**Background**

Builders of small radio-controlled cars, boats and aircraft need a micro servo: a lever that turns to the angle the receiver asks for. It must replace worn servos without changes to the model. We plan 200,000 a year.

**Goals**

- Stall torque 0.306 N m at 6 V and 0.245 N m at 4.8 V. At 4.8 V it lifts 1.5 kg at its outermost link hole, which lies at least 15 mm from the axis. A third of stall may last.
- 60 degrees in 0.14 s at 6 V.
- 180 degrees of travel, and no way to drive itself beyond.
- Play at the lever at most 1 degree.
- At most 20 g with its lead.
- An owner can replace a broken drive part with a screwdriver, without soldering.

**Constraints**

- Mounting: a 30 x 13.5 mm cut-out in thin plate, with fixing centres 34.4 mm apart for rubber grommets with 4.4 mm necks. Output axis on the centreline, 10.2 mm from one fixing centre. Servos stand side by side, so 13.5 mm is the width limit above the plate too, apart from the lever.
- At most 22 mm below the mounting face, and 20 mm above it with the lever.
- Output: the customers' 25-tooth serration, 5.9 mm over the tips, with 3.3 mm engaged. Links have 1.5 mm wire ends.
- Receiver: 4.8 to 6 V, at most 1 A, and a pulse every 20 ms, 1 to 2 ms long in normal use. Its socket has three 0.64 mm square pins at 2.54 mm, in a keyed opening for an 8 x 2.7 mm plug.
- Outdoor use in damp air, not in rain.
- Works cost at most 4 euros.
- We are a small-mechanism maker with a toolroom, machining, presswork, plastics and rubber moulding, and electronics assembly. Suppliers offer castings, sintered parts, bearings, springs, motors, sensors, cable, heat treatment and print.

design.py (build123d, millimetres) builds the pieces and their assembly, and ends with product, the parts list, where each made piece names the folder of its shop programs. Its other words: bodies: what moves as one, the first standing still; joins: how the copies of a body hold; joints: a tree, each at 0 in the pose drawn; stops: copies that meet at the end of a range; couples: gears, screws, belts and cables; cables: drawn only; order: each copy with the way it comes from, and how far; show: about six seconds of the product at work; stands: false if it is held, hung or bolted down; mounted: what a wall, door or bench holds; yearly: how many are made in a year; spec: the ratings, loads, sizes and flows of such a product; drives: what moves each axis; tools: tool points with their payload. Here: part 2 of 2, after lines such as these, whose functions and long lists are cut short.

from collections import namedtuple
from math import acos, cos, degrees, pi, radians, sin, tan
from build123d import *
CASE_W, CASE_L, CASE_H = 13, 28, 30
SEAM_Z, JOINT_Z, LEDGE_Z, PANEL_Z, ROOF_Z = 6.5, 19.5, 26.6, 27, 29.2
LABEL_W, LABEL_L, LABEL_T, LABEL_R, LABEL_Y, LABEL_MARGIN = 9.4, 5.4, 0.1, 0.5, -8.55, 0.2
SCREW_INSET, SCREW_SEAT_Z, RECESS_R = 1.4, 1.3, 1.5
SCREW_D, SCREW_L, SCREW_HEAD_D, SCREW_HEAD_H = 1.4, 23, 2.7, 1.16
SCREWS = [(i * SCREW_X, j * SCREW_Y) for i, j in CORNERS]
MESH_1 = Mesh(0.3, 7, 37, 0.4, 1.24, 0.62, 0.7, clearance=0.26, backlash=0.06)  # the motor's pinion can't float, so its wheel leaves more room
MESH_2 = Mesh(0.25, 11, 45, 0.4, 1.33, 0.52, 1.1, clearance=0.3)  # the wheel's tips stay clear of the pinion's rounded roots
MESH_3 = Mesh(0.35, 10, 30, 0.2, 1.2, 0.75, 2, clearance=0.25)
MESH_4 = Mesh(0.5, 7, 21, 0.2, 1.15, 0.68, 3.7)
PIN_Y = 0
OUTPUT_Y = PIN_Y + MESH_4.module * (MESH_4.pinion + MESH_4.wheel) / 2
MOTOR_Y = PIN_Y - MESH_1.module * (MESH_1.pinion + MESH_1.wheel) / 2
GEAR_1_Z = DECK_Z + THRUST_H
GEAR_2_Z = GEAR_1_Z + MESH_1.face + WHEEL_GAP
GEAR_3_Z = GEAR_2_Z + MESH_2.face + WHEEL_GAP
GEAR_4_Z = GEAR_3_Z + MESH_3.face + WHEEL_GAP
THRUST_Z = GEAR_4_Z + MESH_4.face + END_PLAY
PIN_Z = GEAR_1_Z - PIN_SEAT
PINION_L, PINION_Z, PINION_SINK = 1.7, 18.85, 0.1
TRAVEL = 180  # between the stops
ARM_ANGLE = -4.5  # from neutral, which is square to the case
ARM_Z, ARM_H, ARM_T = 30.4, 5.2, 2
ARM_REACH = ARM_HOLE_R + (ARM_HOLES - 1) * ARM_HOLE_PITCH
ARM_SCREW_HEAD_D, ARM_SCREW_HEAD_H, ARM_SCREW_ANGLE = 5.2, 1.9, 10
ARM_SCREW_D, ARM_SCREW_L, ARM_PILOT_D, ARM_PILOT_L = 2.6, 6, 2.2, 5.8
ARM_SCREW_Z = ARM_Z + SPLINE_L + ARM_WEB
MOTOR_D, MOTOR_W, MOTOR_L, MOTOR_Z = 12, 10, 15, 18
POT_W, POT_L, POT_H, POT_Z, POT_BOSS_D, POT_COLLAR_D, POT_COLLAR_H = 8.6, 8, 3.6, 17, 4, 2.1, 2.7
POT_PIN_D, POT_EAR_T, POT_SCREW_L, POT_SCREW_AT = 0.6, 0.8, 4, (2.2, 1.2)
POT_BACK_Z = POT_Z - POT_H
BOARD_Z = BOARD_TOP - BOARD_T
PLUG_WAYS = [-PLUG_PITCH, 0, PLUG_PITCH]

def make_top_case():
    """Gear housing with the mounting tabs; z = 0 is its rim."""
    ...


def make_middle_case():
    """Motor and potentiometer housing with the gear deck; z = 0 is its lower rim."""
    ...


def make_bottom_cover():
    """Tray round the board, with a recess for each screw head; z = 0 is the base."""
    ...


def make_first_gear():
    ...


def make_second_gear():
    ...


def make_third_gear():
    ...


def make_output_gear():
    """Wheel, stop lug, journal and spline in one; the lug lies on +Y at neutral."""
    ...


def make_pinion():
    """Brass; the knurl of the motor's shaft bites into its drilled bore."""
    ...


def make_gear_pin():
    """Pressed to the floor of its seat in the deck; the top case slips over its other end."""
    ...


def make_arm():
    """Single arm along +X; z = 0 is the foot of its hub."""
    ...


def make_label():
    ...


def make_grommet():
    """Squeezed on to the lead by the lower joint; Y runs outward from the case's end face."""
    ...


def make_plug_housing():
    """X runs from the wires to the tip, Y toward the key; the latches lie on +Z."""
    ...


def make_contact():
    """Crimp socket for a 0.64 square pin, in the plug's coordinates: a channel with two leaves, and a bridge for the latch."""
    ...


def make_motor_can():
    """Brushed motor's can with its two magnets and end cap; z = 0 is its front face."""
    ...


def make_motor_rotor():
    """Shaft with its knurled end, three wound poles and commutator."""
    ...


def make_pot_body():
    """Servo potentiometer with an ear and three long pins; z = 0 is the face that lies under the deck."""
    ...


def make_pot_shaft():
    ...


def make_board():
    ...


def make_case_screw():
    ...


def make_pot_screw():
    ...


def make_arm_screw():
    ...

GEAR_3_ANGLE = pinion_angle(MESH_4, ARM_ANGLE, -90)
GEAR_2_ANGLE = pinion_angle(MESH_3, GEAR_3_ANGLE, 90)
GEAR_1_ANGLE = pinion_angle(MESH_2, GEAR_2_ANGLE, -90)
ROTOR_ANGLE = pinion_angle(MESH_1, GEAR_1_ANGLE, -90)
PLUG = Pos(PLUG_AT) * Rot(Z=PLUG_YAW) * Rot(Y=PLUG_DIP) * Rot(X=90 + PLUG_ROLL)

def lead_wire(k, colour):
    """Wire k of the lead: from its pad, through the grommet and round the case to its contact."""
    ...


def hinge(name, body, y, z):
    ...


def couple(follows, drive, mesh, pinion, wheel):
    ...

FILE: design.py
if __name__ == "__main__":
    case_screw, contact = make_case_screw(), make_contact()
    assembly = Compound(children=[
        Location((0, 0, SEAM_Z)) * make_middle_case(),  # Middle case-1
        Location((0, 0, JOINT_Z)) * make_top_case(),  # Top case-1
        Location((0, 0, 0)) * make_bottom_cover(),  # Bottom cover-1
        *[Location((x, y, SCREW_SEAT_Z), (180, 0, 0)) * case_screw for x, y in SCREWS],  # Case screw
        Location((0, LABEL_Y, PANEL_Z - LABEL_T)) * make_label(),  # Label-1
        Location((0, MOTOR_Y, MOTOR_Z)) * make_motor_can(),  # Motor can-1
        Location((0, MOTOR_Y, MOTOR_Z)) * make_motor_rotor(),  # Motor rotor-1
        Location((0, MOTOR_Y, PINION_Z), ROTOR_ANGLE) * make_pinion(),  # Pinion-1
        Location((0, PIN_Y, PIN_Z)) * make_gear_pin(),  # Gear pin-1
        Location((0, PIN_Y, GEAR_1_Z), GEAR_1_ANGLE) * make_first_gear(),  # First gear-1
        Location((0, OUTPUT_Y, GEAR_2_Z), GEAR_2_ANGLE) * make_second_gear(),  # Second gear-1
        Location((0, PIN_Y, GEAR_3_Z), GEAR_3_ANGLE) * make_third_gear(),  # Third gear-1
        Location((0, OUTPUT_Y, GEAR_4_Z), ARM_ANGLE) * make_output_gear(),  # Output gear-1
        Location((0, OUTPUT_Y, POT_Z)) * make_pot_body(),  # Potentiometer body-1
        Location((0, OUTPUT_Y, POT_Z), ARM_ANGLE) * make_pot_shaft(),  # Potentiometer shaft-1
        Location((*POT_SCREW_AT, POT_BACK_Z), (180, 0, 0)) * make_pot_screw(),  # Potentiometer screw-1
        Location((0, 0, BOARD_Z)) * make_board(),  # Control board-1
        Location((0, CASE_L / 2, SEAM_Z)) * make_grommet(),  # Lead grommet-1
        Location((0, OUTPUT_Y, ARM_Z), ARM_ANGLE) * make_arm(),  # Arm-1
        Location((0, OUTPUT_Y, ARM_SCREW_Z), ARM_SCREW_ANGLE) * make_arm_screw(),  # Arm screw-1
        PLUG * make_plug_housing(),  # Plug housing-1
        *[PLUG * Location((0, y, 0)) * contact for y in PLUG_WAYS],  # Socket contact
    ])

BLACK = "#1f1f21 plastic"
MOTOR = "brushed DC motor N20, three-pole, 10 x 12 x 15, 6 V 0.65 A stall, 14300 rpm, 2.4 mNm, knurled shaft"
POTENTIOMETER = "servo potentiometer 8 mm, 5k linear, 220 degrees, metal bush, hardened flatted shaft 1.5, mounting ear, long pins"
STALL_4V8, STALL_6V = 0.245, 0.306  # N m
MOTOR_STALL = 2.4  # N mm
UP, DOWN = [0, 0, 1], [0, 0, -1]
SWING = [-TRAVEL / 2 - ARM_ANGLE, TRAVEL / 2 - ARM_ANGLE]
OUTER_HOLE = list((Location((0, OUTPUT_Y, ARM_Z), ARM_ANGLE) * Pos(ARM_REACH, 0, ARM_H - ARM_T / 2)).position)
CASE_SCREWS = [f"Case screw-{k}" for k in (1, 2, 3, 4)]
CONTACTS = [f"Socket contact-{k}" for k in (1, 2, 3)]

product = {
    "name": "Micro servo",
    "yearly": 200000,
    "pieces": {
        "Top case": {"folder": "top_case", "material": "PA6", "finish": BLACK},
        "Middle case": {"folder": "middle_case", "material": "PA6", "finish": BLACK},
        "Bottom cover": {"folder": "bottom_cover", "material": "PA6", "finish": BLACK},
        "Label": {"folder": "label", "material": "PET", "finish": "#b9a377 plastic"},
        "Pinion": {"folder": "pinion", "material": "brass C360", "finish": "brass"},
        "Gear pin": {"folder": "gear_pin", "material": "bearing steel 100Cr6", "finish": "steel"},
        "First gear": {"folder": "first_gear", "material": "acetal (POM)", "finish": "white plastic"},
        "Second gear": {"folder": "second_gear", "material": "PA6-GF30", "finish": "black plastic"},
        "Third gear": {"folder": "third_gear", "material": "PA6-GF30", "finish": "white plastic"},
        "Output gear": {"folder": "output_gear", "material": "PA6-GF30", "finish": "white plastic"},
        "Control board": {"folder": "control_board", "material": "FR4", "finish": "green plastic"},
        "Lead grommet": {"folder": "lead_grommet", "material": "rubber NBR", "finish": "black rubber"},
        "Arm": {"folder": "arm", "material": "PA6", "finish": BLACK},
        "Plug housing": {"folder": "plug_housing", "material": "PA6", "finish": BLACK},
        "Motor can": {"bought": MOTOR, "material": "steel", "finish": "zinc steel", "grams": 4},
        "Motor rotor": {"bought": MOTOR, "material": "steel", "finish": "copper", "grams": 2.4},
        "Potentiometer body": {"bought": POTENTIOMETER, "material": "PBT-GF30", "finish": "green plastic", "grams": 0.8},
        "Potentiometer shaft": {"bought": POTENTIOMETER, "material": "stainless steel 420", "finish": "steel", "grams": 0.15},
        "Socket contact": {"bought": "crimp socket contact 2.54 mm, 3 A, tinned", "material": "phosphor bronze", "finish": "steel", "grams": 0.06},
        "Case screw": {"bought": f"TAPPING {SCREW_D}x{SCREW_L}", "finish": "blackened steel"},
        "Potentiometer screw": {"bought": f"TAPPING {SCREW_D}x{POT_SCREW_L}", "finish": "blackened steel"},
        "Arm screw": {"bought": "tapping screw 2.6 x 6, round head 5.2, cross recess", "material": "steel", "finish": "blackened steel", "grams": 0.4,
                      "threads": [{"male": True, "d": ARM_SCREW_D, "pitch": -0.9, "from": [0, 0, 0], "to": [0, 0, -ARM_SCREW_L]}]},
    },
    "bodies": {
        "frame": ["Middle case-1"],
        "output": ["Output gear-1", "Potentiometer shaft-1", "Arm-1", "Arm screw-1"],
        "third gear": ["Third gear-1"],
        "second gear": ["Second gear-1"],
        "first gear": ["First gear-1"],
        "rotor": ["Motor rotor-1", "Pinion-1"],
    },
    "joins": [
        ["Pinion-1", "Motor rotor-1", "press"],
        ["Gear pin-1", "Middle case-1", "press"],
        ["Output gear-1", "Potentiometer shaft-1", "press"],
        ["Potentiometer body-1", "Middle case-1", "snap"],
        ["Motor can-1", "Middle case-1", "glue"],
        ["Motor can-1", "Control board-1", "solder"],
        ["Potentiometer body-1", "Control board-1", "solder"],
        ["Label-1", "Top case-1", "glue"],
        *[[name, "Plug housing-1", "snap"] for name in CONTACTS],
    ],
    "joints": [
        {**hinge("output", "output", OUTPUT_Y, THRUST_Z), "range": SWING},
        hinge("third gear", "third gear", PIN_Y, GEAR_3_Z),
        hinge("second gear", "second gear", OUTPUT_Y, GEAR_2_Z),
        hinge("first gear", "first gear", PIN_Y, GEAR_1_Z),
        hinge("rotor", "rotor", MOTOR_Y, MOTOR_Z),
    ],
    "stops": [{"joint": "output", "at": angle, "between": ["Output gear-1", "Top case-1"]} for angle in SWING],
    "couples": [
        couple("third gear", "output", MESH_4, "Third gear-1", "Output gear-1"),
        couple("second gear", "third gear", MESH_3, "Second gear-1", "Third gear-1"),
        couple("first gear", "second gear", MESH_2, "First gear-1", "Second gear-1"),
        couple("rotor", "first gear", MESH_1, "Pinion-1", "First gear-1"),
    ],
    # At 6 V the motor's 2.4 mN m and 14300 rpm give 0.31 N m and 60 degrees in 0.14 s, at 90% a mesh.
    # Rated and peak are both stall torques, at 4.8 and 6 V; a lasting load is a third of them
    "drives": [{"joint": "output", "by": ["Motor can-1", "Motor rotor-1"], "rated": STALL_4V8, "peak": STALL_6V, "speed": 428, "brake": False}],
    "tools": [{"on": "Arm-1", "at": OUTER_HOLE, "payload_kg": 1.5}],
    # Supply rail: 4.8 to 6 V from the receiver, 0.65 A at stall, by the red and black wires to J1.
    # Reference rail: 2.5 V, 0.5 mA, from the controller U1 to the potentiometer.
    # Command: pulses at 50 Hz by the white wire to J1 and the input of U1; 1 to 2 ms give the usual
    # 90 degrees, and shorter or longer ones the rest of the travel.
    # Motor: driven by the bridge Q1 to Q4, which R5 to R8 hold off; its tags are soldered into the board at M1.
    # Potentiometer: its three pins are soldered into the board at J2, the wiper to the position input of U1.
    # There is no brake or stop button: without pulses the bridge is off.
    "cables": [lead_wire(k, colour) for k, colour in enumerate(("black plastic", "#9c1420 plastic", "#d9d5bd plastic"))],
    # The board drops on to the motor's tags and the potentiometer's pins, and all five are soldered from its open side.
    "order": [
        {"put": ["Middle case-1"]},
        {"put": ["Gear pin-1"], "from": UP, "travel": 10},
        {"put": ["Potentiometer body-1", "Potentiometer shaft-1"], "from": DOWN, "travel": 26},
        {"put": ["Potentiometer screw-1"], "from": DOWN, "travel": 16},
        {"group": "motor", "steps": [
            {"put": ["Motor can-1", "Motor rotor-1"]},
            {"put": ["Pinion-1"], "from": UP, "travel": 5},
        ]},
        {"put": ["@motor"], "from": DOWN, "travel": 20},
        {"put": ["Control board-1"], "from": DOWN, "travel": 5},
        {"put": ["First gear-1"], "from": UP, "travel": 12},
        {"put": ["Second gear-1"], "from": UP, "travel": 12},
        {"put": ["Third gear-1"], "from": UP, "travel": 12},
        {"put": ["Output gear-1"], "from": UP, "travel": 12},
        {"put": ["Top case-1"], "from": UP, "travel": 16},
        {"put": ["Lead grommet-1"], "path": [[0, 0, -1.8], [0, 6, 0]]},
        {"put": ["Bottom cover-1"], "from": DOWN, "travel": 10},
        {"put": CASE_SCREWS, "from": DOWN, "travel": 25},
        {"group": "plug", "steps": [
            {"put": ["Plug housing-1"]},
            {"put": CONTACTS, "from": list(PLUG.position - (PLUG * Pos(1, 0, 0)).position), "travel": 15},
        ]},
        {"put": ["@plug"], "from": UP, "travel": 20},
        {"put": ["Label-1"], "from": UP, "travel": 10},
        {"put": ["Arm-1"], "from": UP, "travel": 8},
        {"put": ["Arm screw-1"], "from": UP, "travel": 10},
    ],
    "show": [
        {"move": {"output": 45 - ARM_ANGLE}, "seconds": 0.8},
        {"move": {"output": -45 - ARM_ANGLE}, "seconds": 1},
        {"move": {"output": SWING[1] - 2}, "seconds": 1.4},
        {"move": {"output": SWING[0] + 2}, "seconds": 1.8},
        {"move": {"output": 0}, "seconds": 1},
    ],
    "stands": False,
    "mounted": ["Top case-1"],
    "spec": {
        "grams": 17,
        "volts": 6,
        "work": [{"drive": "rotor", "by": "motor", "out": "output", "travel": TRAVEL, "newtons": 1000 * STALL_6V, "rated": MOTOR_STALL}],
        "loads": [{"joint": "output", "newton_metres": STALL_6V}, {"on": "Arm-1", "newtons": 1000 * STALL_6V / ARM_REACH, "way": [0, 1, 0], "at": OUTER_HOLE}],
    },
}
